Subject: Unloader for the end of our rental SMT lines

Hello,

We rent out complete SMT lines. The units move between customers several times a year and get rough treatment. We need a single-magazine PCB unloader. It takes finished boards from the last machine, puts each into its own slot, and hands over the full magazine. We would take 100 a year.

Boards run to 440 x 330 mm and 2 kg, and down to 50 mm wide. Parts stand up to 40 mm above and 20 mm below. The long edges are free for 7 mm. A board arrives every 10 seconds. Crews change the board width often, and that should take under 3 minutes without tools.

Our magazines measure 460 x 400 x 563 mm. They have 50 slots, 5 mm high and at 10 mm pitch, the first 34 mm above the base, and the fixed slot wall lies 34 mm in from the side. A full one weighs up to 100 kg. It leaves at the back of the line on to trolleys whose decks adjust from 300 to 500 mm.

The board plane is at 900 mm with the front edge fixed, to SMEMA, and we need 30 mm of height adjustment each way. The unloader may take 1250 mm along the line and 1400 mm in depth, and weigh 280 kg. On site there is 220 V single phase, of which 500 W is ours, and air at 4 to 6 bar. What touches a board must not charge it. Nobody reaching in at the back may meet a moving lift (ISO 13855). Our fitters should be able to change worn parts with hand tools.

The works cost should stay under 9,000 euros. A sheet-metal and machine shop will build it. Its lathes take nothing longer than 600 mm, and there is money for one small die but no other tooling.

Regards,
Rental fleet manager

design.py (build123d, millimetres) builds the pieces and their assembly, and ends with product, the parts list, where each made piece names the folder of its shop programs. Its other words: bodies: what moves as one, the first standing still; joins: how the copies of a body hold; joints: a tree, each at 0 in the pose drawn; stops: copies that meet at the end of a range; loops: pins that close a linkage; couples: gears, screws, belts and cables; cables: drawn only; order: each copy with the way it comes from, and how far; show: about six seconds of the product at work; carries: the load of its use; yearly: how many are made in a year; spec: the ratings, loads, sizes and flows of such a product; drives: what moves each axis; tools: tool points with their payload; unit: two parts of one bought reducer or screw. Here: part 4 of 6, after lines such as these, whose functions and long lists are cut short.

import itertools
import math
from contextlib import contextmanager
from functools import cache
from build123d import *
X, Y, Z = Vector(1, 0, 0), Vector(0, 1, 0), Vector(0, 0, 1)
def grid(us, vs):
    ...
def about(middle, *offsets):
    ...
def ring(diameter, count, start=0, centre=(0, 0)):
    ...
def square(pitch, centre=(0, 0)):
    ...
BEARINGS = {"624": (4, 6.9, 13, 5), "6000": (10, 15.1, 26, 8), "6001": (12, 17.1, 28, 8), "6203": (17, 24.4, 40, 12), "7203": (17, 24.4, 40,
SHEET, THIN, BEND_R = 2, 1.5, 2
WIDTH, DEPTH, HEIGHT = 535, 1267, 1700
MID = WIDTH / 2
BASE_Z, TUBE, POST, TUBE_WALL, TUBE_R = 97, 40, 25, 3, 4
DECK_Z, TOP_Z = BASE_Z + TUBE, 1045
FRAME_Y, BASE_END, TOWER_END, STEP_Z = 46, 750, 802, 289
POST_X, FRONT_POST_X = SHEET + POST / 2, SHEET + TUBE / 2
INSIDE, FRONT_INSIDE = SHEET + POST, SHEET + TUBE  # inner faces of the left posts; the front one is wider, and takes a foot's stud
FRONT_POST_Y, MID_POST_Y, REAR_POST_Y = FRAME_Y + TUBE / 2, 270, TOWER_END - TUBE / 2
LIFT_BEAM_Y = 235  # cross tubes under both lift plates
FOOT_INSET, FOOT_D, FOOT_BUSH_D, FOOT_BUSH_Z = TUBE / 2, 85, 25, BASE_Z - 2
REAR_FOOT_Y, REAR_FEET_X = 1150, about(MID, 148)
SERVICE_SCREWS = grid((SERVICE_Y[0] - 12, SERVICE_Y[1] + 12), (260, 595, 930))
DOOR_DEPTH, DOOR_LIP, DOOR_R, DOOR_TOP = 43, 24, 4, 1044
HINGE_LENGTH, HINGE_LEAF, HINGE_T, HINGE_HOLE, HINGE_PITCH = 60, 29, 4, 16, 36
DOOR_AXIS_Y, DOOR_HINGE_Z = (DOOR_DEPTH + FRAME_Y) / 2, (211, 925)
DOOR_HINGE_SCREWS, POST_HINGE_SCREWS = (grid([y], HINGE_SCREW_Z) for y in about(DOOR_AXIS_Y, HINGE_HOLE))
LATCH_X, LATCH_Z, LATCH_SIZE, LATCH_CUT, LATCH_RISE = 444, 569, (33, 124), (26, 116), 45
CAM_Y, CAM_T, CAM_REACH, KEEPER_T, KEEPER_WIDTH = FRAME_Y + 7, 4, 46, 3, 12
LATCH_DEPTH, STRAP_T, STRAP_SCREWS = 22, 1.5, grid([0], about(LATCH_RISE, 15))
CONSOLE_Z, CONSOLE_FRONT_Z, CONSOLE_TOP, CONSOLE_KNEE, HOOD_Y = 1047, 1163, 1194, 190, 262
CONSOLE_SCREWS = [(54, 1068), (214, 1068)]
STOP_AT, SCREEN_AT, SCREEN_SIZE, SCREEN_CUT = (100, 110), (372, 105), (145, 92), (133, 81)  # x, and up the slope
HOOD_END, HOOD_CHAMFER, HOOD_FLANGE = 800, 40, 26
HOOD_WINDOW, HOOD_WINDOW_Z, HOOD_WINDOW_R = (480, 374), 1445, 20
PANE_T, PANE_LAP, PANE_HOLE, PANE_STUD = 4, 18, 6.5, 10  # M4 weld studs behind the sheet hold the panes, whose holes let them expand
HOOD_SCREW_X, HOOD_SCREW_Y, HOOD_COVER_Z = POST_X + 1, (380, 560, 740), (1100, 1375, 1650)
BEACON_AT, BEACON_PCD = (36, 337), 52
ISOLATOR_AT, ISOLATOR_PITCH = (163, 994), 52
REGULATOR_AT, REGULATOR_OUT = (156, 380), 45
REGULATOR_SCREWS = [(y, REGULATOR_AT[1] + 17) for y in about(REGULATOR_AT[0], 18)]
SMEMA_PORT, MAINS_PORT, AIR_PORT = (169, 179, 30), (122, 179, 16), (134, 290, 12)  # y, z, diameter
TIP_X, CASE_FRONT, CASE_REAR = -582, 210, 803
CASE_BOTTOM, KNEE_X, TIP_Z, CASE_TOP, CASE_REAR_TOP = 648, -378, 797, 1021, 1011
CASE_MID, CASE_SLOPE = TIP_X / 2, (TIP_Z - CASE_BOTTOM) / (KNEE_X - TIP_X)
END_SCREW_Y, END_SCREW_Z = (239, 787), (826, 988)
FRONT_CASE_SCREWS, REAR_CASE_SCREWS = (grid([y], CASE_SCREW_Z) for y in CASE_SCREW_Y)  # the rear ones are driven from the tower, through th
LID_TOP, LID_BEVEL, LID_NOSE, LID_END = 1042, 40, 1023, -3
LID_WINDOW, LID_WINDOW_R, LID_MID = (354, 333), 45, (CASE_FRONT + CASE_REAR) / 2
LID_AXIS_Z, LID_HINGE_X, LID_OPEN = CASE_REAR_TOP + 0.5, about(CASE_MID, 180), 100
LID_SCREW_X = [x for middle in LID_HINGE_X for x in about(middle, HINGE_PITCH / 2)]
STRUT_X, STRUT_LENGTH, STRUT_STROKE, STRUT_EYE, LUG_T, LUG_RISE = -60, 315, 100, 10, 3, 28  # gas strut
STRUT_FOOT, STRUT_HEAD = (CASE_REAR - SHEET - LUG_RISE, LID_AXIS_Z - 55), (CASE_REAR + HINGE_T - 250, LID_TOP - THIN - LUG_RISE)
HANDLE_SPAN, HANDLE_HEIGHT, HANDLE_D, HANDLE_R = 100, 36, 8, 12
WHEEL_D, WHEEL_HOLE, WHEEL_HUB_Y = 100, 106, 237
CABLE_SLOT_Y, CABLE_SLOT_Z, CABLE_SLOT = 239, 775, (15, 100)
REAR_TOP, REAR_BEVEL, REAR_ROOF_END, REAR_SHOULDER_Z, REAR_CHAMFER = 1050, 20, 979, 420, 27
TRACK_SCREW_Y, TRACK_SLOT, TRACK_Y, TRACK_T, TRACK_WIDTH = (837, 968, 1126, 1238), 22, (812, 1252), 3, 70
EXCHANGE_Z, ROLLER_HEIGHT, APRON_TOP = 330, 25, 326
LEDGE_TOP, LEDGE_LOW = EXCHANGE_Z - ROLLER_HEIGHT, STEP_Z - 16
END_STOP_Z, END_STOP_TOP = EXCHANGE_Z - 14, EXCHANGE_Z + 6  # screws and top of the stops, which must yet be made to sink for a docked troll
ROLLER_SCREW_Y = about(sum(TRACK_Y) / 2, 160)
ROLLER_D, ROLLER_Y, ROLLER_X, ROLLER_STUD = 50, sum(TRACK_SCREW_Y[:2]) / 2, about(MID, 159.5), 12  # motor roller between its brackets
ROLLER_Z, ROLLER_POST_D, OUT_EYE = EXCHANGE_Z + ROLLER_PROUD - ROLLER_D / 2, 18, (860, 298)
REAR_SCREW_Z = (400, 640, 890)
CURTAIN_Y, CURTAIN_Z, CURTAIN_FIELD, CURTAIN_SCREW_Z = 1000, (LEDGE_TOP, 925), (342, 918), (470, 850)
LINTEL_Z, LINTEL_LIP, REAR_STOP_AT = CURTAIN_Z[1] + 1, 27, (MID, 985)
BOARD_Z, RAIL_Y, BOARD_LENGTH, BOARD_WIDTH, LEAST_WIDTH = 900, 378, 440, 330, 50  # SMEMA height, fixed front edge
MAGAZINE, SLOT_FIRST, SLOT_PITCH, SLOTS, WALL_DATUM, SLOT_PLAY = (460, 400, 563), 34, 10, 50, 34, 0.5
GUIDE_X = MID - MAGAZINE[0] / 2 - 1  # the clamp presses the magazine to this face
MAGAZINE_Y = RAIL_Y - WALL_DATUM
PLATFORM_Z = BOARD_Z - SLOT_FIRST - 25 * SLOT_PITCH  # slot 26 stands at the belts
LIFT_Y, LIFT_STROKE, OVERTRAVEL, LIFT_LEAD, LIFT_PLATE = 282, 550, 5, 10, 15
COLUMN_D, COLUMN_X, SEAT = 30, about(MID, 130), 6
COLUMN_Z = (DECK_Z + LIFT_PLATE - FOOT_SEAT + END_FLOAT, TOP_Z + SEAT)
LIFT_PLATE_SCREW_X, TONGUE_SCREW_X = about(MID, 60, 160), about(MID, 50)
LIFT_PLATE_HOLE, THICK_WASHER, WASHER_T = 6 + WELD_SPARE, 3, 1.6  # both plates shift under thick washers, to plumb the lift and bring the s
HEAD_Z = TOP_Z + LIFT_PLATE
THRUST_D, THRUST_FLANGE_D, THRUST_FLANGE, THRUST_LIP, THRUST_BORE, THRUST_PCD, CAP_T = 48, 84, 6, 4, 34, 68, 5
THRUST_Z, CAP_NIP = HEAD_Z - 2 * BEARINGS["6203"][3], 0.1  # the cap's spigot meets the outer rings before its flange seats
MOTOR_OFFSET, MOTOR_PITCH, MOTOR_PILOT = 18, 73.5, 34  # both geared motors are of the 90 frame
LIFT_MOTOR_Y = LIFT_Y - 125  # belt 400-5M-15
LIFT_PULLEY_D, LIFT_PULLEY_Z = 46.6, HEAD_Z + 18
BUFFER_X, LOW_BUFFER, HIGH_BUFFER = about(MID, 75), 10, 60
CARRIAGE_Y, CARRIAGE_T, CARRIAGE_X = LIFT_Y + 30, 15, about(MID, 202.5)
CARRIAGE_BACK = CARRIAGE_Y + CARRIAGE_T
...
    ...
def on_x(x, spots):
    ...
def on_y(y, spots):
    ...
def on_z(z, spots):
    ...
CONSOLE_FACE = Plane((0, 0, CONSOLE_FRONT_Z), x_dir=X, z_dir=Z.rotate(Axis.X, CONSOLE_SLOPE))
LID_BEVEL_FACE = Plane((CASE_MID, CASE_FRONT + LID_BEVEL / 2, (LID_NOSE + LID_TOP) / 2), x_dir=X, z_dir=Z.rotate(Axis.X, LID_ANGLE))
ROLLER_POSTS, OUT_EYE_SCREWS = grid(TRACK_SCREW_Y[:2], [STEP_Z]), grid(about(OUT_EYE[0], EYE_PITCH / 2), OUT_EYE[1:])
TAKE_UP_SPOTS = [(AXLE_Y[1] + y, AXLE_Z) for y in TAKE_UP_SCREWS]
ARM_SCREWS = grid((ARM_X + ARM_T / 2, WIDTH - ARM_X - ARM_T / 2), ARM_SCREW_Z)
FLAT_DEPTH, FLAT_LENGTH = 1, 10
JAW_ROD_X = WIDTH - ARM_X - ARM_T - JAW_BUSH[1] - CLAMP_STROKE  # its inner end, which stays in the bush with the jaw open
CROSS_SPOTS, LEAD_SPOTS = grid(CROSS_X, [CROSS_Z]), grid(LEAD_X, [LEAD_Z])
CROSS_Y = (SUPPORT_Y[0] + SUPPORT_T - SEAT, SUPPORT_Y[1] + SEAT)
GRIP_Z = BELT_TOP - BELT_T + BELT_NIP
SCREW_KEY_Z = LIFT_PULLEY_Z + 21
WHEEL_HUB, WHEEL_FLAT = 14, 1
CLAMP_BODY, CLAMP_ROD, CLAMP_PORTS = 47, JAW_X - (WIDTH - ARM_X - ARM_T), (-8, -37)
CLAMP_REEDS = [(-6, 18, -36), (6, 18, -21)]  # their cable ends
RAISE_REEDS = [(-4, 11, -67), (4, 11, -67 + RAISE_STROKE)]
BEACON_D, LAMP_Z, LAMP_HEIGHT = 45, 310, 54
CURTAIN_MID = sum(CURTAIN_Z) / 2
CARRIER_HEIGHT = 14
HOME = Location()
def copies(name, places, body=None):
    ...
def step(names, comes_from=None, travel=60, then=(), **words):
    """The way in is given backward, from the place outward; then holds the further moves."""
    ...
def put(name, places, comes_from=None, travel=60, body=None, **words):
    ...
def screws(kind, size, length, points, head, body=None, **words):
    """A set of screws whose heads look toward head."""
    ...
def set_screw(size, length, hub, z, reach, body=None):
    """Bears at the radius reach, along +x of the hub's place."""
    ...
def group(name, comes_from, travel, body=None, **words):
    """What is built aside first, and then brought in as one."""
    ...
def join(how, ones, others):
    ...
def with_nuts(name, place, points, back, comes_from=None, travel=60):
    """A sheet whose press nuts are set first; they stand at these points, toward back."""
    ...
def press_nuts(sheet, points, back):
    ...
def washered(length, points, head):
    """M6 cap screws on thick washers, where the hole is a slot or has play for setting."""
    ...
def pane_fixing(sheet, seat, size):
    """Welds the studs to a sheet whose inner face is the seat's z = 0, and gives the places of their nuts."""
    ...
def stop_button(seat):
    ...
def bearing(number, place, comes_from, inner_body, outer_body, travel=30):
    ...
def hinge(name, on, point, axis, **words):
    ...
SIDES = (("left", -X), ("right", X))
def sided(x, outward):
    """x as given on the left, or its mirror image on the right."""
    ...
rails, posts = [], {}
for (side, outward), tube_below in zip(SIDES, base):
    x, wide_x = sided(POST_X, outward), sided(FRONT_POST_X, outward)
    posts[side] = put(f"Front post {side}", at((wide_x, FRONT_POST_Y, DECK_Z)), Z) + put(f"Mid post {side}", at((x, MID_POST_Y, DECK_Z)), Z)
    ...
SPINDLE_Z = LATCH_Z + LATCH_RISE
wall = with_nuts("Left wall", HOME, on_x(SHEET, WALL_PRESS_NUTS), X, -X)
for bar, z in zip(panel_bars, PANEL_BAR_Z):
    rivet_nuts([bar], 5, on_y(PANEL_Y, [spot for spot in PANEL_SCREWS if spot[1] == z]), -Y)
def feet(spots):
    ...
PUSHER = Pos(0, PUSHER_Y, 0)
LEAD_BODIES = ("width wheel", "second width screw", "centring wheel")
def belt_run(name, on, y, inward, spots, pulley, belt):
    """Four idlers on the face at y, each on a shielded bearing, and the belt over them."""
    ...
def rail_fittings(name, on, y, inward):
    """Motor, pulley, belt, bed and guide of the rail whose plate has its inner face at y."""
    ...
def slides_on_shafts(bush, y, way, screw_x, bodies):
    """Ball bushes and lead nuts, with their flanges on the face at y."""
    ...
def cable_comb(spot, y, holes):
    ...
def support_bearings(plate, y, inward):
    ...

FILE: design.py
with group("conveyor", -X, 100):
    with group("pusher", None, 0, "saddle"):
        put("Saddle", PUSHER)
        slides_on_shafts("Long flange bush", PUSHER_Y + SADDLE_Y, Y, [CENTRE_SCREW_X], LEAD_BODIES[2:])
        seat = at((RAISE_X, PUSHER_Y, RAISE_Z))
        step(copies("Finger cylinder", seat) + copies("Finger switch", [seat * Pos(*reed) for reed in RAISE_REEDS]) + copies("Finger cylinder table", seat, "beam"), Y)
        screws("Cap", 4, 35, on_y(PUSHER_Y - SADDLE_Y, RAISE_SCREWS), Y)
        put("Beam block", [at((x, PUSHER_Y, BEAM_BLOCK_Z)) for x in BEAM_ROD_X], Y, 30)
        screws("Cap", 5, 16, on_y(PUSHER_Y + SADDLE_Y - SADDLE_T, BEAM_BLOCK_SCREWS), -Y)  # drawn tight once the rods have lined the blocks up
        cable_comb(SADDLE_COMB, PUSHER_Y + SADDLE_Y - SADDLE_T, SADDLE_COMB_SCREWS)
        with group("beam", Z, 130, "beam"):
            put("Pusher beam", PUSHER)
            put("Beam rod", [at((x, PUSHER_Y, BEAM_ROD_Z[0])) for x in BEAM_ROD_X], -Z, 20)
            screws("Cap", 4, 25, on_z(BEAM_Z[1] - BEAM_SUNK, grid(BEAM_ROD_X, [PUSHER_Y])), Z)
            front, back = about(PUSHER_Y, BEAM_T / 2)
            seat = at((PUSH_AT[0], front, PUSH_AT[1]), Y, -X)
            step(copies("Pusher motor", seat) + copies("Pusher motor shaft", seat, "pusher motor"), -Y, 35)
            screws("Cap", 4, 16, on_y(back, square(NEMA23, PUSH_AT)), Y)
            hub = at((PUSH_AT[0], back + IDLER_OFF + IDLER_WIDTH, PUSH_AT[1]), -Y, -X)
            pulley = put("Pusher pulley", hub, Y, 25, "pusher motor")
            set_screw(3, 6, hub, -3.5, 3.5, "pusher motor")
            hinge("pusher motor", "beam", hub.position, Y)
            belt_run("pusher motor", "beam", back, Y, PUSH_IDLERS, pulley, "Pusher belt")
            put("Pusher switch", [at((x, front, PUSH_SWITCH_Z), -Y) for x in PUSH_SWITCH_X], -Y, 15)
            screws("Cap", 3, 12, on_y(front - 5, [(x, PUSH_SWITCH_Z) for middle in PUSH_SWITCH_X for x in about(middle, PUSH_SWITCH_PITCH / 2)]), -Y)
        screws("Cap", 4, 25, on_z(BEAM_Z[1] - BEAM_SUNK, grid(about(RAISE_X, RAISE_PITCH / 2), [PUSHER_Y])), Z, "beam")
        step(copies("Profile rail", at((0, PUSHER_Y, BEAM_Z[1])), "beam") + copies("Slider", at((SLIDER_X, PUSHER_Y, BEAM_Z[1])), "finger"), Z, 20)
        screws("Cap", 3, 10, on_z(BEAM_Z[1] + 3.5, grid(TRACK12_HOLES[2::3], [PUSHER_Y])), Z, "beam")
        for x in BUMPER_X:
            seat = at((x, PUSHER_Y, BEAM_Z[1]))
            step(copies("Bumper core", seat, "beam") + copies("Bumper", seat, "beam"), Z, 20)
        SHOE = Pos(SLIDER_X, PUSHER_Y, SHOE_Z)
        on_shoe = lambda z, spots: [(SLIDER_X + x, PUSHER_Y + y, SHOE_Z + z) for x, y in spots]
        put("Finger shoe", SHOE, Z, 30, "finger")
        screws("Cap", 3, 10, on_shoe(SHOE_T, square(SLIDER_PITCH)), Z, "finger")
        put("Belt grip", SHOE * Pos(0, 0, GRIP_Z), Y, 25, "finger")
        screws("Cap", 2.5, 25, on_shoe(SHOE_T, SHOE_SCREWS), Z, "finger")
        screws("Cap", 4, 25, on_shoe(SHOE_T, [DOG_AT]), Z, "finger")
        put("Finger", SHOE * Pos(0, 0, SHOE_T), Z, 20, "finger")
        screws("Cap", 4, 14, on_shoe(SHOE_T + 10, grid(FINGER_SCREW_X, [0])), Z, "finger")
    put("Cross shaft", [at(point, Y) for point in on_y(CROSS_Y[0], CROSS_SPOTS)], Y, 300)
    with group("rear rail", Y, 560, "rear rail"):
        put("Rear rail", HOME)
        rail_fittings("rear belt", "rear rail", REAR_RAIL_Y, -Y)
        put("Width stop", at((REST_AT[0], REAR_RAIL_Y, REST_AT[1]), -Y), -Y, 20)
        screws("Cap", 6, 20, on_y(REAR_RAIL_Y + RAIL_T, [REST_AT]), Y)
        slides_on_shafts("Flange bush", REAR_RAIL_Y, -Y, WIDTH_SCREW_X, LEAD_BODIES[:2])
    for name, y, way in (("Front collar", SUPPORT_Y[0] + SUPPORT_T, Y), ("Rear collar", SUPPORT_Y[1], -Y)):
        for x in CROSS_X:
            hub = at((x, y, CROSS_Z), way, Z)
            put(name, hub, -way, 70)
            set_screw(6, 8, hub, COLLAR_SET, CROSS_D / 2 - 0.01)
    with group("front support", -Y, 120):
        with group("front rail", None, 0):
            put("Front rail", HOME)
            rail_fittings("front belt", "frame", FRONT_RAIL_Y, Y)
            put("Sensor spacer", [at(point, Y) for point in on_y(FRONT_RAIL_Y, RAIL_EYE_SCREWS)], Y, 20)
            put("Diffuse sensor", [at((x, FRONT_RAIL_Y + EYE_STAND, z), Y, -X) for x, z in RAIL_EYES], Y, 20)
            screws("Cap", 3, 20, on_y(FRONT_RAIL_Y - RAIL_T, RAIL_EYE_SCREWS), -Y)
        put("Rail post", [at(point, Y) for point in on_y(SUPPORT_Y[0] + SUPPORT_T, RAIL_POSTS)], -Y, 20)
        screws("Cap", 6, 20, on_y(FRONT_RAIL_Y, RAIL_POSTS), Y)
        with group("front plate", -Y, 20):
            support_bearings(put("Front support", HOME), SUPPORT_Y[0] + SUPPORT_T, Y)
            cable_comb(SUPPORT_COMB, SUPPORT_Y[0], SUPPORT_COMB_SCREWS)
        screws("Cap", 6, 25, on_y(SUPPORT_Y[0], RAIL_POSTS), -Y)
    screws("Button", 6, 20, on_y(SUPPORT_Y[0], CROSS_SPOTS), -Y)
    for x, body in zip(WIDTH_SCREW_X, LEAD_BODIES):
        hub = at((x, LINK_PULLEY_Y, LEAD_Z), -Y)
        put("Link pulley", hub, -Y, 40, body)
        set_screw(4, 8, hub, LINK_PULLEY_WIDTH / 2, 5 - WHEEL_FLAT, body)
    put("Link belt", at((0, LINK_PULLEY_Y - 1, 0), -Y), in_place="wound")
    with group("rear plate", Y, 40):
        support_bearings(put("Rear support", HOME), SUPPORT_Y[1], -Y)
    screws("Button", 6, 20, on_y(SUPPORT_Y[1] + SUPPORT_T, CROSS_SPOTS), Y)
screws("Cap", 6, 20, on_x(SHEET + TUBE_WALL, grid([y + SUPPORT_T / 2 for y in SUPPORT_Y], SUPPORT_BOLT_Z)), X, then=[X * 100, Y * 600])

# ---------------------------------------------------------------- 3: carriage and platform
DECK = Pos(0, 0, PLATFORM_Z)
AXLES = ("front axle", "rear axle")


def lifted(points):
    return [(x, y, z + PLATFORM_Z) for x, y, z in points]

def arm_bearings(name, x, outward):
    """The axles slide into them, and the sprockets' hubs locate them. The take-up's screws are drawn tight once the chain is taut."""
    face = x - outward.X * ARM_T
    join("press", name, bearing("6001", DECK * at((x, AXLE_Y[0], AXLE_Z), -outward), outward, AXLES[0], "carriage")[1])
    with group(f"take-up on {name[0].lower()}", -outward, 20):
        seat = DECK * at((face, AXLE_Y[1], AXLE_Z), -outward)
        join("press", put("Take-up plate", seat), bearing("6001", seat, outward, AXLES[1], "carriage")[1])
    washered(25, lifted(on_x(face - outward.X * TAKE_UP_T, TAKE_UP_SPOTS)), -outward)


with group("lift foot", Y, 700):
    foot_plate = put("Lift foot", HOME)
    join("press", foot_plate, bearing("6203", at((MID, LIFT_Y, DECK_Z + LIFT_PLATE - BEARINGS["6203"][3])), Z, "lift screw", "frame")[1])
    put("Low buffer", [at((x, BUFFER_Y, DECK_Z + LIFT_PLATE)) for x in BUFFER_X], Z, 15)
washered(30, on_z(DECK_Z + LIFT_PLATE, grid(LIFT_PLATE_SCREW_X, [LIFT_BEAM_Y])), Z)

with group("platform", Y, 700, "carriage"):  # it stands on a trestle until the columns are in
    put("Carriage", DECK)
    put("Bush block", [DECK * at((x, LIFT_Y, z)) for x, z in BLOCKS], -Y)
    screws("Cap", 8, 30, lifted(on_y(CARRIAGE_BACK, BLOCK_SCREWS)), Y)
    NUT_SEAT = DECK * at((MID, LIFT_Y, NUT_BLOCK_TOP))
    put("Nut block", NUT_SEAT, -Y)
    screws("Cap", 8, 30, lifted(on_y(CARRIAGE_BACK, NUT_BLOCK_SCREWS)), Y)
    put("Count sensor", DECK, -Y)
    screws("Cap", 3, 20, lifted(on_y(CARRIAGE_BACK, FORK_SCREWS)), Y)
    put("Limit flag", DECK, -Y)
    screws("Cap", 4, 10, lifted(on_y(CARRIAGE_Y - SHEET, FLAG_SCREWS)), -Y)
    put("Magazine stop", [DECK * at((x, CARRIAGE_BACK, STOP_Z), Y) for x in DECK_STOP_X], Y)
    screws("Cap", 4, 25, lifted(on_y(CARRIAGE_Y, grid(DECK_STOP_SCREW_X, [STOP_Z]))), -Y)
    PINION_CLOCK = Y.rotate(Axis.X, 180 / PINION_TEETH)
    with group("transfer drive", Y, 150):
        join("press", put("Motor bracket", DECK), put("Axle bush", DECK * at((TRANSFER_X - BRACKET_T, AXLE_Y[0], AXLE_Z), -X), -X, 10))
        step(copies("Transfer motor", DECK * at((TRANSFER_X, *PINION_AT), -X, -Z))
             + copies("Transfer motor shaft", DECK * at((TRANSFER_X, *PINION_AT), -X, PINION_CLOCK), "transfer motor"), X)
        screws("Cap", 6, 16, lifted(on_x(TRANSFER_X - BRACKET_T, square(MOTOR_PITCH, TRANSFER_MOTOR_AT))), -X)
        hub = DECK * at((GEAR_X + GEAR_FACE, *PINION_AT), -X, PINION_CLOCK)
        put("Motor pinion", hub, -X, 30, "transfer motor")
        set_screw(5, 8, hub, -GEAR_HUB[1] / 2, TRANSFER_SHAFT / 2 - FLAT_DEPTH, "transfer motor")
    screws("Cap", 6, 16, lifted(on_y(CARRIAGE_BACK + BRACKET_T, BRACKET_SCREWS)), Y)  # drawn tight once the axle has lined the bush up
    with group("right arm", Y, 100):
        arm_bearings(put("Arm right", DECK), WIDTH - ARM_X, X)
        CLAMP_SEAT = DECK * at((WIDTH - ARM_X - ARM_T, DECK_MID, CLAMP_Z), X)
        step(copies("Clamp barrel", CLAMP_SEAT) + copies("Clamp switch", [CLAMP_SEAT * Pos(*reed) for reed in CLAMP_REEDS]) + copies("Clamp rod", CLAMP_SEAT, "jaw"), -X, 70)
        screws("Cap", 5, 60, lifted(on_x(WIDTH - ARM_X - ARM_T - CLAMP_BODY, square(CLAMP_PITCH, (DECK_MID, CLAMP_Z)))), -X)
        put("Jaw bush", [DECK * at(point, X) for point in on_x(WIDTH - ARM_X - ARM_T - BUSH_FLANGE, JAW_RODS)], -X, 20)
        screws("Cap", 4, 16, lifted(on_x(WIDTH - ARM_X - ARM_T - BUSH_FLANGE, JAW_BUSH_SCREWS)), -X)
    screws("Cap", 8, 30, lifted(on_y(CARRIAGE_Y, ARM_SCREWS[3:])), -Y)
    with group("geared axle", -X, 450, "front axle"):
        put("Chain axle", DECK * at((AXLE_END, AXLE_Y[0], AXLE_Z), X))
        hub = DECK * at((GEAR_X, AXLE_Y[0], AXLE_Z), X)
        put("Axle gear", hub, -X, 180)
        set_screw(5, 8, hub, -GEAR_HUB[1] / 2, AXLE_D / 2 - FLAT_DEPTH)
    put("Chain axle", DECK * at((AXLE_END, AXLE_Y[1], AXLE_Z), X), -X, 60, "rear axle")
    put("Arm tie", DECK * at((ARM_X + ARM_T, *TIE_AT), X), -X)
    screws("Cap", 8, 30, lifted(on_x(WIDTH - ARM_X, [TIE_AT])), X)
    with group("left arm", -X, 80):
        arm_bearings(put("Arm left", DECK), ARM_X, -X)
        put("Diffuse sensor", [DECK * at((ARM_X + ARM_T, y, z), X) for y, z in DECK_EYES], X)
        screws("Cap", 3, 20, lifted(on_x(ARM_X, [(y, z) for middle, z in DECK_EYES for y in about(middle, EYE_PITCH / 2)])), -X)
    screws("Cap", 8, 30, lifted(on_y(CARRIAGE_Y, ARM_SCREWS[:3])), -Y)
    screws("Cap", 8, 30, lifted(on_x(ARM_X, [TIE_AT])), -X)
    for (_, outward), turned in zip(SIDES, (0, 180)):
        put("Axle spacer", DECK * at((sided(ARM_X, outward), AXLE_Y[1], AXLE_Z), -outward), outward, 45, AXLES[1])
        for axle, y in zip(AXLES, AXLE_Y):
            hub = DECK * at((sided(CHAIN_X, outward), y, AXLE_Z), -outward)
            put("Sprocket", hub, outward, 40, axle)
            set_screw(5, 10, hub, SPROCKET_SET_X - CHAIN_X, AXLE_D / 2 - FLAT_DEPTH, axle)
        put("Wear strip", DECK * Location((sided(ARM_X, outward), DECK_MID, 0), (0, 0, turned)), outward)
        put("Chain", DECK * at((sided(CHAIN_X, outward), DECK_MID, AXLE_Z), X), in_place="threaded")  # closed with a connecting link
        put("Side guide", DECK * Location((sided(GUIDE_X, outward), DECK_MID, 0), (0, 0, turned)), outward)
        screws("Button", 5, 45, lifted(on_x(sided(GUIDE_X - SHEET, outward), WEAR_SCREWS)), outward)

# ---------------------------------------------------------------- 4: columns, ball screw and lift drive
put("Lift column", [at((x, LIFT_Y, COLUMN_Z[0])) for x in COLUMN_X], Z, 920)
step(copies("Ball screw", at((MID, LIFT_Y, 0)), "lift screw") + copies("Ball nut", NUT_SEAT, "carriage"), Z, 930)
screws("Cap", 6, 20, lifted(on_z(NUT_BLOCK_TOP + 10, ring(BALL_NUT_PCD, 4, 45, (MID, LIFT_Y)))), Z, "carriage")
with group("jaw", X, 140, "jaw"):  # this and the energy chain's moving end come in through the service opening
    jaw = put("Clamp jaw", DECK * at((JAW_X, DECK_MID, CLAMP_Z)))
    join("glue", jaw, put("Jaw pad", DECK * at((GUIDE_X + MAGAZINE[0] + PAD_T, DECK_MID, 5.5), -X), -X, 10))
    put("Jaw rod", [DECK * at(point, X) for point in on_x(JAW_ROD_X, JAW_RODS)], -X, 20)
    screws("Button", 6, 20, lifted(on_x(JAW_X + JAW_T, JAW_RODS)), X)  # drawn tight once the bushes have lined the rods up
screws("Button", 6, 20, lifted([(JAW_X + JAW_T, DECK_MID, CLAMP_Z)]), X, "jaw")
with group("energy chain", X, 60, "carriage"):
    put("Energy chain carrier", DECK)
    put("Energy chain end", DECK * at((ENERGY_X, ENERGY_Y[1], ENERGY_Z[1]), Z, -X), -Y, 20)
    screws("Button", 3, 6, lifted(on_y(ENERGY_Y[1] - ENERGY_WALL, ENERGY_SCREWS[1])), -Y)
screws("Button", 3, 6, lifted(on_x(WIDTH - GUIDE_X + 2 * SHEET, CARRIER_SCREWS)), X, "carriage")
put("Index strip", HOME, Z, 700)
screws("Cap", 4, 14, on_x(WIDTH - INSIDE - THIN, grid([STRIP_SCREW_Y], STRIP_SCREW_Z)), -X)
with group("lift head", Z, 300):
    put("Lift head", HOME)
    put("High buffer", [at((x, BUFFER_Y, TOP_Z), -Z) for x in BUFFER_X], -Z, 15)
    MOTOR_SEAT = at((MID, LIFT_MOTOR_Y, TOP_Z))
    step(copies("Lift motor", MOTOR_SEAT) + copies("Lift motor shaft", MOTOR_SEAT, "lift motor"), -Z)
    spots = square(MOTOR_PITCH, (MID + MOTOR_OFFSET, LIFT_MOTOR_Y))
    put("Washer M8", [at(point) for point in on_z(HEAD_Z, spots)], Z, 10)
    screws("Cap", 8, 30, on_z(HEAD_Z + WASHER_T, spots), Z)
screws("Cap", 10, 30, on_z(HEAD_Z, grid(COLUMN_X, [LIFT_Y])), Z)
washered(30, on_z(HEAD_Z, grid(LIFT_PLATE_SCREW_X, [LIFT_BEAM_Y]) + grid(TONGUE_SCREW_X, [FRONT_POST_Y])), Z)
put("Thrust housing", at((MID, LIFT_Y, HEAD_Z)), Z, 100)
for z in (THRUST_Z, THRUST_Z + BEARINGS["6203"][3]):
    bearing("7203", at((MID, LIFT_Y, z)), Z, "lift screw", "frame", 90)
put("Screw lock nut", at((MID, LIFT_Y, HEAD_Z)), Z, 60, "lift screw")
put("Thrust cap", at((MID, LIFT_Y, HEAD_Z)), Z)
screws("Cap", 5, 25, on_z(HEAD_Z + THRUST_FLANGE + CAP_NIP + CAP_T, ring(THRUST_PCD, 4, 45, (MID, LIFT_Y))), Z)
for name, body, d, key_z, hub in (("Screw pulley", "lift screw", 14, SCREW_KEY_Z, at((MID, LIFT_Y, LIFT_PULLEY_Z + 20), -Z)),
                                  ("Lift motor pulley", "lift motor", 15, TOP_Z + 30, at((MID, LIFT_MOTOR_Y, LIFT_PULLEY_Z)))):
    put("Key", at((MID + d / 2 - 3, hub.position.Y, key_z)), X, 10, body)
    put(name, hub, Z, 50, body)
    set_screw(6, 8, hub, -7, d / 2 + 2, body)
put("Lift belt", Pos(0, 0, LIFT_PULLEY_Z + 2.5), in_place="wound")  # all belts are endless, and are laid over their pulleys
put("Limit switch", [at((INSIDE, LIMIT_SCREW_Y[0], z), X) for z in LIMIT_Z], X, 20)
screws("Cap", 3, 18, on_x(INSIDE + 14, grid(LIMIT_SCREW_Y, LIMIT_Z)), X)

# ---------------------------------------------------------------- 5: the rear housing with its tracks
with group("rear housing", Y, 120):
    sides = put("Rear side left", HOME)
    cross = put("Rear cross", at((SHEET, REAR_FOOT_Y, DECK_Z + TUBE / 2), X), X)
    sheets = put("Apron", HOME, X) + put("Kick plate", HOME, X) + put("Lintel", HOME, X)
    sides += put("Rear side right", HOME, X)
    join("weld", sides[:1], sides[1:])
    join("weld", sides, cross + sheets)
    join("weld", cross, put("Long foot bush", [at((x, REAR_FOOT_Y, FOOT_BUSH_Z)) for x in REAR_FEET_X], Z, 90))
    feet(grid(REAR_FEET_X, [REAR_FOOT_Y]))
    stop_button(at((REAR_STOP_AT[0], REAR_ROOF_END, REAR_STOP_AT[1]), Y))
    for (side, outward), turned in zip(SIDES, (0, 180)):
        way_out = [outward * -100, Z * 100, Y * 500]
        put(f"Track ledge {side}", HOME, Z, 100, then=[Y * 500])
        screws("Button", 5, 10, on_x(sided(0, outward), grid(TRACK_SCREW_Y[2:], [STEP_Z])), outward)
        put("Nut M5", [at(point, -outward) for point in on_x(sided(SHEET + TRACK_T, outward), grid(TRACK_SCREW_Y[2:], [STEP_Z]))], -outward, 15, then=way_out)
        put("Light curtain", at((sided(SHEET, outward), CURTAIN_Y, CURTAIN_MID), -outward, outward.cross(Z)), -outward, 25, then=[Y * 60, Z * 40, Y * 500])
        screws("Button", 4, 8, on_x(sided(0, outward), grid([CURTAIN_Y], CURTAIN_SCREW_Z)), outward)
        put("Roller track", Location((sided(CHAIN_X, outward), sum(TRACK_Y) / 2, LEDGE_TOP), (0, 0, turned)), Z)
        screws("Button", 5, 10, on_z(LEDGE_TOP + 2, grid([sided(CHAIN_X, outward)], ROLLER_SCREW_Y)), Z, then=[Z * 80, Y * 500])
        put("Nut M5", [at(point, -Z) for point in on_z(LEDGE_TOP - TRACK_T, grid([sided(CHAIN_X, outward)], ROLLER_SCREW_Y))], -Z, 15, then=way_out)
        with group(f"{side} roller bracket", -outward, 80):
            put("Roller bracket", Pos(sided(ROLLER_X[0] - TRACK_T / 2, outward) - TRACK_T / 2, 0, 0))
            put("Roller post", [at(point, -outward) for point in on_x(sided(SHEET + TRACK_T, outward), ROLLER_POSTS)], outward, 10)
            screws("Cap", 5, 16, on_x(sided(ROLLER_X[0], outward), ROLLER_POSTS), -outward)
            if side == "left":
                put("Diffuse sensor", at((ROLLER_X[0], *OUT_EYE), X), X, 20)
                screws("Cap", 3, 10, on_x(ROLLER_X[0] - TRACK_T, OUT_EYE_SCREWS), -X)
        screws("Button", 5, 16, on_x(sided(0, outward), ROLLER_POSTS), outward)
    seat = at((0, ROLLER_Y, ROLLER_Z), X)
    step(copies("Roller spindle", seat) + copies("Roller tube", seat, "exit roller") + copies("Roller sleeve", seat, "exit roller"), Z, 60)
    for side, outward in SIDES:
        put("Thin nut M12", at((sided(ROLLER_X[0] - TRACK_T, outward), ROLLER_Y, ROLLER_Z), outward), outward, 12, then=[Z * 100, Y * 500])
    put("End stop", [at((x, DEPTH - SHEET, END_STOP_Z), -Y) for x in STOP_X], -Y)
    screws("Button", 4, 12, on_y(DEPTH, grid(STOP_SCREW_X, [END_STOP_Z])), Y)
for _, outward in SIDES:
    screws("Cap", 6, 16, on_y(TOWER_END + SHEET, grid([sided(POST_X, outward)], REAR_SCREW_Z)), Y, then=[outward * -80, Y * 500])

# ---------------------------------------------------------------- 6: controls and air
MODULES = (  # row, name, x
    (0, "Circuit breaker", 95), (0, "Mains filter", 142), (0, "Contactor", 192), (0, "Contactor", 240), (0, "Power supply", 310), (0, "Inverter", 410),
    (1, "PLC", 145), (1, "Output module", 233), (1, "Safety relay", 260), (1, "Relay", 283), (1, "Relay", 302), (1, "Relay", 321),
    (1, "Stepper driver", 350), (1, "Stepper driver", 395), (1, "Stepper driver", 440),
    (2, "Terminal strip", 135), (2, "Dump valve", 220), (2, "Valve manifold", 270), (2, "Board carrier", PCB_X))
step(copies("Isolator plate", at((0, *ISOLATOR_AT), -X)) + copies("Isolator knob", at((0, *ISOLATOR_AT), -X)), -X, 30)
put("Isolator switch", at((SHEET, *ISOLATOR_AT), X), X, 45, then=[-Z * 40, -Y * 250])
screws("Cap", 4, 12, on_x(SHEET + 4, grid(about(ISOLATOR_AT[0], ISOLATOR_PITCH / 2), ISOLATOR_AT[1:])), X, then=[X * 70, -Y * 250])
REGULATOR = at((-REGULATOR_OUT, *REGULATOR_AT))
step([name for piece in ("Regulator", "Regulator bowl", "Regulator ring", "Regulator bracket") for name in copies(piece, REGULATOR)], -X, 20)
screws("Button", 4, 6, on_x(-2, REGULATOR_SCREWS), -X)
for name, port in (("SMEMA socket", SMEMA_PORT), ("Mains socket", MAINS_PORT)):
    put(name, at((0, *port[:2]), X), -X, 40)
    put(f"{name} nut", at((SHEET, *port[:2]), X), X, 55, then=[-Y * 250])
join("snap", wall, put("Cable grommet", at((0, CABLE_SLOT_Y, CABLE_SLOT_Z), X), -X, 15) + put("Round grommet", at((0, *AIR_PORT[:2]), X), -X, 15))
put("Guard switch", at((WIDTH - FRONT_INSIDE, *DOOR_SWITCH_AT), -X, Z), -X, 20)
screws("Cap", 4, 20, on_x(WIDTH - FRONT_INSIDE - 8, DOOR_SWITCH_SCREWS), -X)
put("Guard switch", at((0, *LID_SWITCH_AT), -X), -X, 20)
screws("Cap", 4, 12, on_x(-8, LID_SWITCH_SCREWS), -X)
with group("backplate", -Y, 300):
    press_nuts(put("Backplate", HOME), on_y(PANEL_Y, grid(DIN_SCREW_X, DIN_Z + DUCT_Z)), Y)
    din_rails = put("DIN rail", [at((MID, DIN_Y, z)) for z in DIN_Z], -Y)
    screws("Button", 4, 6, on_y(PANEL_Y - SHEET - 1, grid(DIN_SCREW_X, DIN_Z)), -Y)
    put("Cable duct", [at((MID, PANEL_Y - SHEET, z)) for z in DUCT_Z], -Y)
    screws("Button", 4, 6, on_y(PANEL_Y - SHEET - 2, grid(DIN_SCREW_X, DUCT_Z)), -Y)
    for row, name, x in MODULES:
        join("snap", [din_rails[row]], put(name, at((x, DIN_Y, DIN_Z[row])), -Y, 10))
    put("Interface board", at((PCB_X, DIN_Y - CARRIER_HEIGHT, DIN_Z[2]), -Y), -Y, 30)
    screws("Button", 3, 8, [(PCB_X + x, DIN_Y - CARRIER_HEIGHT - PCB[2], DIN_Z[2] + z) for x, z in PCB_HOLES], -Y)
screws("Button", 5, 16, on_y(PANEL_Y - SHEET, PANEL_SCREWS), -Y)

# ---------------------------------------------------------------- 7: magazine and covers
step(copies("Magazine frame", at((GUIDE_X, MAGAZINE_Y, PLATFORM_Z)), "magazine")
     + copies("Magazine wall", [Location((GUIDE_X + MAGAZINE[0] / 2, y, PLATFORM_Z), (0, 0, turned)) for y, turned in ((RAIL_Y - SLOT_PLAY, 0), (RAIL_Y + BOARD_WIDTH + SLOT_PLAY, 180))], "magazine"), Y, HOLD_DOWN + 2, then=[Z * 520])
with group("conveyor housing", -X, 620):
    bottom = put("Case bottom", HOME)
    join("weld", bottom, with_nuts("Case front", HOME, on_x(TIP_X + 2 * SHEET, grid(END_SCREW_Y[:1], END_SCREW_Z)), X, -Y))
    with group("rear side of the case", Y, 60):
        case_rear = put("Case rear", HOME)
        press_nuts(case_rear, on_x(TIP_X + 2 * SHEET, grid(END_SCREW_Y[1:], END_SCREW_Z)), X)
        press_nuts(case_rear, on_x(-SHEET, REAR_CASE_SCREWS), -X)
        press_nuts(case_rear, on_y(CASE_REAR - SHEET, grid(LID_SCREW_X, [LID_AXIS_Z - HINGE_HOLE])), -Y)
        join("weld", case_rear, put("Strut lug", at((STRUT_X, *STRUT_FOOT), X, Y), -Y, 20))
    join("weld", bottom, case_rear)
screws("Cap", 4, 8, on_x(-SHEET, FRONT_CASE_SCREWS), -X, then=[-X * 30, Y * 15, Z * 350])
screws("Cap", 4, 10, on_x(SHEET + TUBE_WALL, REAR_CASE_SCREWS), X, then=[X * 40, -Z * 100, Y * 500])
for x, body in zip(LEAD_X[::2], LEAD_BODIES[::2]):
    put("Handwheel", at((x, WHEEL_HUB_Y, LEAD_Z), Y), -Y, 60, body)
    put("Wide washer", at((x, WHEEL_HUB_Y, LEAD_Z), -Y), -Y, 40, body)
    put("Locking screw", at((x, WHEEL_HUB_Y - 1, LEAD_Z), -Y), -Y, 12, body)
STRUT_ENDS = [Vector(STRUT_X - STRUT_EYE / 2, *end) for end in (STRUT_FOOT, STRUT_HEAD)]
STRUT_WAY, STRUT_SHUT = (STRUT_ENDS[1] - STRUT_ENDS[0]).normalized(), (STRUT_ENDS[1] - STRUT_ENDS[0]).length
step(copies("Strut rod", at(STRUT_ENDS[0], STRUT_WAY, X), "strut rod") + copies("Strut tube", at(STRUT_ENDS[1], -STRUT_WAY, X), "strut tube"), -X, 30)
put("Strut pin", at((STRUT_X, *STRUT_FOOT), -X), -X, 25)
put("Lock nut M6", at((STRUT_X + LUG_T, *STRUT_FOOT), X), X, 12)
with group("lid", Z, 80, "lid"):
    lid = put("Lid", HOME)
    for x, way in ((TIP_X, -X), (LID_END - SHEET, X)):
        join("weld", lid, put("Lid cheek", Pos(x, 0, 0), way, 20))
    join("weld", lid, put("Strut lug", at((STRUT_X, *STRUT_HEAD), X, Z), -Z, 20))
    seat = at((CASE_MID, LID_MID, LID_TOP - THIN))
    nuts = pane_fixing(lid, seat, LID_WINDOW)
    put("Lid pane", seat, -Z, 40)
    put("Flange nut M4", nuts, -Z, 15)
    join("glue", lid, put("Guard magnet", at((LID_END - SHEET - 7, LID_SWITCH_AT[0], LID_TOP - THIN), -Z, Y), -Z, 30))
    put("Lid handle", LID_BEVEL_FACE.location, LID_BEVEL_FACE.z_dir, 20)
    screws("Button", 4, 8, [LID_BEVEL_FACE.from_local_coords((x, 0, -THIN)) for x in about(0, HANDLE_SPAN / 2)], -LID_BEVEL_FACE.z_dir)
    pins = [at((x, CASE_REAR + HINGE_T, LID_AXIS_Z), X, -Y) for x in LID_HINGE_X]
    step(copies("Lid hinge fixed leaf", pins, "frame") + copies("Lid hinge leaf", pins), Y, 20)
    screws("Countersunk", 4, 10, on_y(CASE_REAR + HINGE_T, grid(LID_SCREW_X, [LID_AXIS_Z + HINGE_HOLE])), Y)
    put("Nut M4", [at(point, -Y) for point in on_y(CASE_REAR - THIN, grid(LID_SCREW_X, [LID_AXIS_Z + HINGE_HOLE]))], -Y, 15)
screws("Countersunk", 4, 8, on_y(CASE_REAR + HINGE_T, grid(LID_SCREW_X, [LID_AXIS_Z - HINGE_HOLE])), Y)
# The strut's upper pin goes in with the lid open and the strut at full length
put("Strut pin", at((STRUT_X, *STRUT_HEAD), -X), -X, 25, "lid", then=[-Z * 40, -X * 560])
put("Lock nut M6", at((STRUT_X + LUG_T, *STRUT_HEAD), X), X, 12, "lid", then=[-Z * 40, -X * 600])
put("End plate", HOME, -X, 20)
screws("Button", 4, 6, on_x(TIP_X, grid(END_SCREW_Y, END_SCREW_Z)), -X)
with group("hood", Z, 200):
    hood = put("Hood", HOME)
    for side, outward in SIDES:
        join("weld", hood, with_nuts(f"Hood side {side}", HOME, on_y(HOOD_END - SHEET, grid([sided(HOOD_SCREW_X, outward)], HOOD_COVER_Z)), -Y, outward))
    swing = {"at": [MID - HOOD_WINDOW[0] / 2 - PANE_LAP, HOOD_Y + THIN, HOOD_WINDOW_Z], "axis": list(Z), "angle": 25}
    seat = at((MID, HOOD_Y + THIN, HOOD_WINDOW_Z), -Y)
    nuts = pane_fixing(hood, seat, HOOD_WINDOW)
    put("Hood pane", seat, X, 20, then=[Y * 600], turn=swing)
    put("Flange nut M4", nuts, Y, 15)
    lamps = [name for k, piece in enumerate(("Green lamp", "Amber lamp", "Red lamp", "Beacon cap")) for name in copies(piece, at((*BEACON_AT, HEIGHT + LAMP_Z + k * LAMP_HEIGHT)))]
    step(copies("Beacon pole", at((*BEACON_AT, HEIGHT))) + lamps, Z, 20)
    screws("Button", 4, 12, on_z(HEIGHT + 5, ring(BEACON_PCD, 3, 90, BEACON_AT)), Z)
    put("Nut M4", [at(point, -Z) for point in on_z(HEIGHT - THIN, ring(BEACON_PCD, 3, 90, BEACON_AT))], -Z, 15)
screws("Cap", 5, 16, on_z(TOP_Z + SHEET, grid((POST_X, WIDTH - POST_X), HOOD_SCREW_Y)), Z)
put("Hood cover", HOME, Y, 20)
screws("Button", 4, 6, on_y(HOOD_END + THIN, grid((HOOD_SCREW_X, WIDTH - HOOD_SCREW_X), HOOD_COVER_Z)), Y)
with group("console", Z, 160):
    console = put("Console", HOME)
    for x, way in ((0, -X), (WIDTH - SHEET, X)):
        join("weld", console, put("Console cheek", Pos(x, 0, 0), way, 20))
    stop_button(CONSOLE_FACE.location * Pos(*STOP_AT))
    join("snap", console, put("Touch screen", CONSOLE_FACE.location * Pos(*SCREEN_AT), CONSOLE_FACE.z_dir, 45))
screws("Button", 4, 6, on_x(0, CONSOLE_SCREWS), -X)
screws("Button", 4, 6, on_x(WIDTH, CONSOLE_SCREWS), X)
put("Service cover", HOME, X, 20)
screws("Button", 4, 6, on_x(WIDTH + THIN, SERVICE_SCREWS), X)
join("glue", posts["right"][:1], put("Door pad", [at((WIDTH - POST_X, FRAME_Y, z), Y) for z in (250, 880)], -Y, 10))
with group("door", -X, 14, "door", then=[-Y * 80]):
    door = put("Door", HOME)
    press_nuts(door, on_x(SHEET, DOOR_HINGE_SCREWS), X)
    join("weld", door, put("Earth stud", at((DOOR_EARTH_X, SHEET, EARTH_Z), Y), Y, 50))
    for z, way in ((BASE_Z, -Z), (DOOR_TOP - SHEET, Z)):
        join("weld", door, put("Door cap", at((MID, DOOR_DEPTH / 2, z)), way, 20))
    join("glue", door, put("Guard magnet", at((WIDTH - FRONT_INSIDE - 7.5, SHEET, DOOR_SWITCH_AT[1]), Y, Z), Y, 50))
    SPINDLE = at((LATCH_X, 0, SPINDLE_Z), Y)
    step(copies("Latch body", SPINDLE) + copies("Latch spindle", SPINDLE, "latch"), -Y, 70)
    put("Latch strap", SPINDLE, Y, 45)
    screws("Button", 4, 8, [(LATCH_X, LATCH_DEPTH + STRAP_T, SPINDLE_Z - drop) for _, drop in STRAP_SCREWS], Y)
    put("Latch cam", SPINDLE * Pos(0, 0, CAM_Y), Y, 15, "latch")
    put("Wide washer", SPINDLE * Pos(0, 0, CAM_Y + CAM_T), Y, 10, "latch")
    put("Locking screw", SPINDLE * Pos(0, 0, CAM_Y + CAM_T + 1), Y, 12, "latch")
    pins = [at((-HINGE_T, DOOR_AXIS_Y, z)) for z in DOOR_HINGE_Z]
    step(copies("Door hinge fixed leaf", pins, "frame") + copies("Door hinge leaf", pins), -X, 20)
    screws("Countersunk", 4, 8, on_x(-HINGE_T, DOOR_HINGE_SCREWS), -X)
screws("Countersunk", 4, 20, on_x(-HINGE_T, POST_HINGE_SCREWS), -X)
WORK_X = SLIDER_X + FINGER_TIP + PUSH_STROKE  # the trailing edge of a board that has been pushed home
put("Work board", at((WORK_X + BOARD_LENGTH / 2, PUSHER_Y, BOARD_Z)), -X, WORK_X + BOARD_LENGTH - TIP_X + 10, "board")


# ================================================================ the product
S235, DC01, C45, STAINLESS = "mild steel S235", "steel DC01", "steel C45", "stainless steel 304"
FREE_CUTTING, SHAFT_STEEL, ALUMINIUM = "free-cutting steel 11SMnPb30", "hardened shaft steel", "aluminium 6061-T6"
WHITE, ZINC, BLACKENED, STEEL, RUBBER = "#dcdcde paint", "zinc steel", "blackened steel", "steel", "black rubber"
BLACK, DARK, GREY, PALE, RED = "#1c1c1c plastic", "#2c2e32 paint", "#8e9296 plastic", "#d6d6d0 plastic", "#a81c22 plastic"


def made(folder, material, finish):
    return {"folder": folder, "material": material, "finish": finish}


def bought(name, grams, finish, threads=(), **words):
    return {"bought": name, "grams": grams, "finish": finish, **({"threads": threads} if threads else {}), **words}


def slide(name, on, moves, point, axis, travel, **words):
    return {"name": name, "type": "slide", "on": on, "moves": moves, "at": list(point), "axis": list(axis), "range": list(travel), **words}


def stops(joint, *ends):
    return [{"joint": joint, "at": value, "between": list(pair)} for value, *pair in ends]


LIFT_EXCHANGE = EXCHANGE_Z - PLATFORM_Z
LIFT_RANGE = (LIFT_EXCHANGE - OVERTRAVEL, LIFT_EXCHANGE + LIFT_STROKE)
WIDTH_RANGE, CENTRING_RANGE = (LEAST_WIDTH - BOARD_WIDTH, WIDTH_SPARE), (-PUSHER_REACH, PUSHER_REACH)
BOARD_WAIT, BOARD_ENTRY = WORK_X + BOARD_LENGTH - RAIL_EYES[1][0], WORK_X + BOARD_LENGTH / 2 - TIP_X  # it waits at the second sensor
LID_PIN = Vector(CASE_MID, CASE_REAR + HINGE_T, LID_AXIS_Z)
STRUT_RANGE = (0, (LID_PIN + (STRUT_ENDS[1] - LID_PIN).rotate(Axis.X, -LID_OPEN) - STRUT_ENDS[0]).length - STRUT_SHUT)  # the lid's stops end it, inside its own stroke

hinge("lift screw", "frame", (MID, LIFT_Y, HEAD_Z), Z)
hinge("lift motor", "frame", (MID, LIFT_MOTOR_Y, TOP_Z), Z)
hinge("transfer motor", "carriage", lifted(on_x(TRANSFER_X, [PINION_AT]))[0], X)

for axle, y in zip(AXLES, AXLE_Y):
    hinge(axle, "carriage", (MID, y, PLATFORM_Z + AXLE_Z), X)
for x, body in zip(LEAD_X, LEAD_BODIES):
    hinge(body, "frame", (x, SUPPORT_Y[0], LEAD_Z), Y)
hinge("exit roller", "frame", (MID, ROLLER_Y, ROLLER_Z), X)
hinge("strut rod", "frame", STRUT_ENDS[0], X)
hinge("door", "frame", (-HINGE_T, DOOR_AXIS_Y, DOOR_HINGE_Z[0]), -Z, range=[0, 180], after={"latch": 90})
hinge("latch", "door", SPINDLE.position, Y, range=[0, 90], holds_by=["Latch spindle-1", "Latch body-1"])
hinge("lid", "frame", LID_PIN, -X, range=[0, LID_OPEN], holds_by=["Lid hinge leaf-1", "Lid hinge fixed leaf-1"])


# ================================================================ cables and air lines
CABLES, LANES = [], [itertools.count(), itertools.count()]
POWER, SIGNAL, AIR, EARTH = "black rubber", "#8e9296 plastic", "#2a62c8 plastic", "#9bb52a plastic"
RISER_X, FLOOR_Z, WINDOW_Z, REAR_RUN = 38, CASE_BOTTOM + 6, 692, (79, 242)
SLOT_Z = (CABLE_SLOT_Z + 6.5 * (k - 6.5) for k in range(14))
HANGS = None  # in a route: the cable hangs free from the corner before to the corner after


def rounded(d, corners):
    """(body, point, direction) along these corners, each rounded to its own radius or to 3.3 d."""
    ways = [(b - a).normalized() for (_, a, _), (_, b, _) in zip(corners, corners[1:])]
    points = [(*corners[0][:2], ways[0])]
    for (body, corner, r), before, after in zip(corners[1:], ways, ways[1:]):
        back = (r or 3.3 * d) * math.tan(math.radians(before.get_angle(after)) / 2)
        points += [(body, corner - before * back, before), (body, corner + after * back, after)]
    return points + [(*corners[-1][:2], ways[-1])]


def run(d, finish, *route):
    """A cable along these corners; a fourth number is a corner's radius. A body's name puts the corners after it on that body."""
    legs, body = [[]], "frame"
    for item in route:
        if item is HANGS:
            legs.append([])
        elif isinstance(item, str):
            body = item
        else:
            legs[-1].append((body, Vector(item[:3]), sum(item[3:])))
    CABLES.append({"d": d, "finish": finish, "through": [[body, [round(v, 2) for v in point], [round(v, 4) for v in way]] for leg in legs for body, point, way in rounded(d, leg)]})


def lane(duct):
    """The next free place in a duct: y, z, and how far out its riser stands."""
    layer, place = divmod(next(LANES[duct]), 7)
    return DIN_Y - 36 + 4.8 * place, DUCT_Z[duct] + 6.5 * (layer - 2), 5.5 * layer


def terminal(name, duct, y, z, copy=0, slot=0):
    """From a module's terminal through a slot of the duct to the lane at y and z."""
    row, _, middle = [module for module in MODULES if module[1] == name][copy]
    x = MID + DUCT_PITCH * (round((middle - MID) / DUCT_PITCH) + slot)
    height = CASES.get(name, PCB)[1]
    return [(x, y, DIN_Z[row] + math.copysign(height / 2, DUCT_Z[duct] - DIN_Z[row])), (x, y, z)]


def link(d, finish, duct, one, other):
    """Between two modules; each is (name, copy, slot)."""
    y, z, _ = lane(duct)
    run(d, finish, *terminal(one[0], duct, y, z, *one[1:]), *terminal(other[0], duct, y, z, *other[1:])[::-1])


def riser(duct, side, height, name, copy=0, slot=0):
    """From a module out of the duct's left (-1) or right end, and along the wall to this height."""
    y, z, out = lane(duct)
    x = MID + side * (MID - RISER_X - out)
    return [*terminal(name, duct, y, z, copy, slot), (x, y, z), (x, y, height)]


def onward(route, *moves):
    """Continues a route; each move names the coordinates that change."""
    for move in moves:
        if isinstance(move, dict):
            last = next(item for item in reversed(route) if isinstance(item, tuple))
            move = tuple(move.get(letter, value) for letter, value in zip("xyz", last))
        route.append(move)
    return route


def energy_loop(dx=0, dy=0):
    """From the fixed bracket's mouth round the energy chain's bend to the moving one's, this far off the chain's middle line."""
    x, r, fixed, moving = ENERGY_X + dx, ENERGY_R - dy, ENERGY_Y[0] + ENERGY_END[1] / 2 + dy, ENERGY_Y[1] - ENERGY_END[1] / 2 - dy
    mouths = ENERGY_Z[0], PLATFORM_Z + ENERGY_Z[1]
    low = (sum(mouths) - ENERGY_LINKS * ENERGY_PITCH + math.pi * ENERGY_R) / 2 - r
    return [(x, fixed, mouths[0]), (x, fixed, low, r - 1), (x, moving, low, r - 1), "carriage", (x, moving, mouths[1])]


def to_carriage(place, *source):
    """Over the index strip, down through one of the energy chain's nine places, and back under the skirt to the right arm's window."""
    dx, dy = (5 * (k - 1) for k in divmod(place, 3))
    first, *bend, last = energy_loop(dx, dy)
    route = onward(riser(1, 1, STRIP_Z[1] + 20 + dx, *source), dict(x=ENERGY_X - 40 - dy, y=245), dict(y=first[1]), dict(x=first[0]), *bend)
    return onward(route, (*last[:2], PLATFORM_Z + dy), dict(y=460 + dy), dict(z=PLATFORM_Z - 88 - dx))


def along_wall(z, y, *source):
    """Up or down from the upper duct to z, and rearward between the left wall and the platform."""
    return onward(riser(0, -1, z, *source), dict(x=INSIDE + 7, y=235), dict(y=y))


def to_conveyor(x, y, *source):
    """Through the wall's grommet and the front support's window, to y."""
    return onward(riser(1, -1, next(SLOT_Z), *source), dict(y=CABLE_SLOT_Y), dict(x=x), dict(z=WINDOW_Z), dict(y=y))


def to_saddle(tooth, z, *source):
    """Tied to a tooth of the support's comb, in a slack loop on the housing's floor, and up the same tooth of the saddle's comb to z."""
    off, lift = COMB_PITCH * (tooth - (COMB_TEETH - 1) / 2), COMB_T + 2.5
    route = onward(riser(1, -1, next(SLOT_Z), *source), dict(y=CABLE_SLOT_Y), dict(x=-25), dict(x=SUPPORT_COMB[0] + off, y=SUPPORT_Y[0] - lift), dict(z=WINDOW_Z))
    route = onward(route, dict(y=315 + off * 0.7), dict(x=-200, z=FLOOR_Z), dict(x=-340 + off), dict(y=365), HANGS, "saddle")
    return onward(route, dict(x=SADDLE_COMB[0] + off, y=PUSHER_Y - 55), dict(y=PUSHER_Y + SADDLE_Y - SADDLE_T - lift), dict(z=z))


# mains, earth and air supply
run(7, POWER, *onward([(SHEET + 24, *MAINS_PORT[:2])], dict(x=52), dict(z=850), dict(y=ISOLATOR_AT[0] - 11, z=920), dict(z=ISOLATOR_AT[1] - 23)))
run(7, POWER, *onward([(45, ISOLATOR_AT[0] + 7, ISOLATOR_AT[1] - 23)], dict(z=720), dict(x=95), dict(z=DIN_Z[0] + CASES["Circuit breaker"][1] / 2)))
run(3, EARTH, *onward([(SHEET + 24, MAINS_PORT[0] - 5, MAINS_PORT[1] - 4)], dict(x=60), dict(y=FRONT_POST_Y), dict(x=FRONT_INSIDE + 2, z=EARTH_Z - 40), dict(z=EARTH_Z - 5)))
run(3, EARTH, *onward([(FRONT_INSIDE + 2, FRONT_POST_Y + 5, EARTH_Z)], dict(y=100), dict(x=70), dict(z=200), dict(x=100, y=190), dict(z=DIN_Z[2] - CASES["Terminal strip"][1] / 2)))
run(3, EARTH, *onward([(FRONT_INSIDE + 2, FRONT_POST_Y - 5, EARTH_Z)], dict(y=20), dict(z=EARTH_Z - 20), HANGS, "door", dict(x=DOOR_EARTH_X - 35, y=32, z=150), dict(z=125),
                      dict(x=DOOR_EARTH_X, y=SHEET + 2), dict(z=EARTH_Z - 5)))
run(6, "#d6d6d0 plastic", *onward([(-REGULATOR_OUT, REGULATOR_AT[0] + 23, REGULATOR_AT[1] - 22)], dict(y=200), dict(x=-22, z=AIR_PORT[1]), dict(y=AIR_PORT[0]), dict(x=85), dict(z=160),
                      dict(x=212, y=190), dict(z=DIN_Z[2] - CASES["Dump valve"][1] / 2)))
run(6, "#d6d6d0 plastic", *onward([(228, 190, DIN_Z[2] - CASES["Dump valve"][1] / 2)], dict(z=195), dict(x=280), dict(z=DIN_Z[2] - CASES["Valve manifold"][1] / 2)))
run(6, SIGNAL, *onward([(SHEET + 26, *SMEMA_PORT[:2])], dict(x=320), dict(x=PCB_X, y=PCB_WIRE_Y), dict(z=DIN_Z[2] - PCB_TERMINAL_Z)))

# between the modules
for d, finish, duct, one, other in (
        (4, POWER, 0, ("Circuit breaker", 0, 0), ("Mains filter", 0, -1)), (4, POWER, 0, ("Mains filter", 0, 0), ("Contactor", 0, 0)),
        (4, POWER, 0, ("Mains filter", 0, 0), ("Power supply", 0, -1)), (4, POWER, 0, ("Contactor", 0, 0), ("Contactor", 1, -1)),
        (4, POWER, 0, ("Contactor", 1, 0), ("Inverter", 0, -1)), (4, POWER, 0, ("Contactor", 1, -1), ("Relay", 0, 0)),
        (4, POWER, 0, ("Power supply", 0, 0), ("Contactor", 0, 1)), (4, POWER, 0, ("Safety relay", 0, 0), ("Relay", 2, 0)),
        *((4, POWER, 0, ("Contactor", 1, 0), ("Stepper driver", k, 0)) for k in range(3)),
        (3, SIGNAL, 0, ("Safety relay", 0, 0), ("Contactor", 0, 1)), (3, SIGNAL, 0, ("PLC", 0, 3), ("Inverter", 0, 1)), (3, SIGNAL, 0, ("Safety relay", 0, 0), ("Inverter", 0, 0)),
        (4, SIGNAL, 1, ("Terminal strip", 0, -2), ("PLC", 0, 0)), (4, SIGNAL, 1, ("Terminal strip", 0, 2), ("Safety relay", 0, 0)),
        (4, SIGNAL, 1, ("PLC", 0, 3), ("Relay", 1, 0)), (4, SIGNAL, 1, ("Output module", 0, 0), ("Valve manifold", 0, 0)),
        (3, SIGNAL, 1, ("Safety relay", 0, 0), ("Dump valve", 0, 0)), (3, SIGNAL, 1, ("PLC", 0, 0), ("Dump valve", 0, -1)),
        *((3, SIGNAL, 1, ("PLC", 0, 1), ("Stepper driver", k, 0)) for k in range(3))):
    link(d, finish, duct, one, other)
for source, slot, z in (("PLC", 1, DUCT_Z[1] + 3), ("Terminal strip", -1, DUCT_Z[1] - 3)):
    run(4, SIGNAL, *terminal(source, 1, PCB_WIRE_Y, z, 0, 2), *onward([terminal("Board carrier", 1, PCB_WIRE_Y, z, 0, slot)[1]], dict(z=DIN_Z[2] + PCB_TERMINAL_Z)))
run(4, POWER, *onward(riser(0, -1, 205, "Power supply", 0, 1), dict(x=130), dict(z=DIN_Z[2] - CASES["Terminal strip"][1] / 2)))

# tower and console
run(7, POWER, *onward([(410, LIFT_MOTOR_Y, DIN_Z[0] + CASES["Inverter"][1] / 2)], dict(z=780), dict(x=342), dict(z=TOP_Z - 175)))
run(4, POWER, *onward(riser(0, 1, TOP_Z - 150, "Relay", 2), dict(x=400, y=LIFT_MOTOR_Y), dict(x=MID + MOTOR_OFFSET + 67)))
for d, side, source, spot in ((4, -1, "Safety relay", (*STOP_AT, -48 - THIN)), (5, 1, "PLC", (*SCREEN_AT, -34))):
    x, y, z = CONSOLE_FACE.from_local_coords(spot)
    run(d, SIGNAL, *onward(riser(0, side, 940, source), dict(x=x, y=y), dict(z=z)))
run(5, SIGNAL, *onward(riser(0, -1, 900, "PLC", 0, -1), dict(x=75, y=205, z=960), dict(z=1100), dict(x=BEACON_AT[0], y=290), dict(z=1640), dict(y=BEACON_AT[1]), dict(z=HEIGHT + 270)))
run(3, SIGNAL, *onward(riser(0, 1, 860, "Safety relay"), dict(x=WIDTH - FRONT_INSIDE - 6, y=DOOR_SWITCH_AT[0]), dict(z=DOOR_SWITCH_AT[1] - 18)))
for z, duct in zip(LIMIT_Z, (1, 0)):
    run(3, SIGNAL, *onward(riser(duct, -1, z, "PLC", 0, -3), dict(x=INSIDE + 9, y=235), dict(y=LIMIT_SCREW_Y[0] - 7)))
run(3, SIGNAL, *onward(along_wall(REAR_RUN[1] + 10, 330, "PLC", 0, -2), dict(x=8, y=GAP_Y), dict(z=GAP_Z[0] - 7)))
run(3, SIGNAL, *onward(along_wall(GAP_Z[1] - 16, 325, "PLC", 0, -2), dict(x=15, y=355, z=GAP_Z[1]), dict(y=GAP_Y - 11)))
run(4, POWER, *onward(along_wall(REAR_RUN[1] - 2, 785, "Contactor", 1, 0), dict(x=REAR_RUN[0]), dict(y=ROLLER_Y), dict(z=ROLLER_Z), dict(x=ROLLER_X[0] - 12)))
run(3, SIGNAL, *onward(along_wall(REAR_RUN[1] + 2, 785, "PLC", 0, -1), dict(x=REAR_RUN[0]), dict(y=OUT_EYE[0]), dict(x=ROLLER_X[0] + EYE_T / 2), dict(z=OUT_EYE[1] - 7)))
for _, outward in SIDES:
    route = onward(riser(0, outward.X, 965, "Safety relay"), dict(x=sided(INSIDE + 4, outward), y=235), dict(y=280, z=990), dict(y=830))
    run(4, SIGNAL, *onward(route, dict(x=sided(POST_X, outward), y=940, z=900), dict(y=CURTAIN_Y - 14)))
route = onward(riser(0, -1, 972, "Safety relay"), dict(x=INSIDE + 4, y=235), dict(y=280, z=997), dict(y=860))
run(4, SIGNAL, *onward(route, dict(x=REAR_STOP_AT[0], z=REAR_STOP_AT[1]), dict(y=REAR_ROOF_END - THIN - 48)))

run(18, BLACK, *energy_loop())
run(5, POWER, *onward(to_carriage(4, "Relay", 0), dict(x=TRANSFER_X + 125), dict(z=PLATFORM_Z + TRANSFER_MOTOR_AT[1] - 56), dict(y=TRANSFER_MOTOR_AT[0] + 22)))
run(3, EARTH, *onward(to_carriage(3, "Terminal strip", 0, 0), dict(x=TRANSFER_X - BRACKET_T / 2), dict(y=TRANSFER_MOTOR_AT[0] + 47)))
for place, port in zip((5, 8), CLAMP_PORTS):
    run(4, AIR, *onward(to_carriage(place, "Valve manifold", 0, 1), dict(x=WIDTH - ARM_X - ARM_T + port), dict(y=DECK_MID), dict(z=PLATFORM_Z + CLAMP_Z - 32)))
for place, reed in zip((1, 2), CLAMP_REEDS):
    x, y, z = (CLAMP_SEAT * Pos(*reed)).position
    run(2.5, SIGNAL, *onward(to_carriage(place, "PLC", 0, 1), dict(x=370), dict(y=y), dict(z=z), dict(x=x)))
for place, (y, z) in zip((6, 7), DECK_EYES):
    run(3, SIGNAL, *onward(to_carriage(place, "PLC", 0, -1), dict(x=ARM_X + ARM_T + EYE_T / 2), dict(y=y), dict(z=PLATFORM_Z + z - 7)))
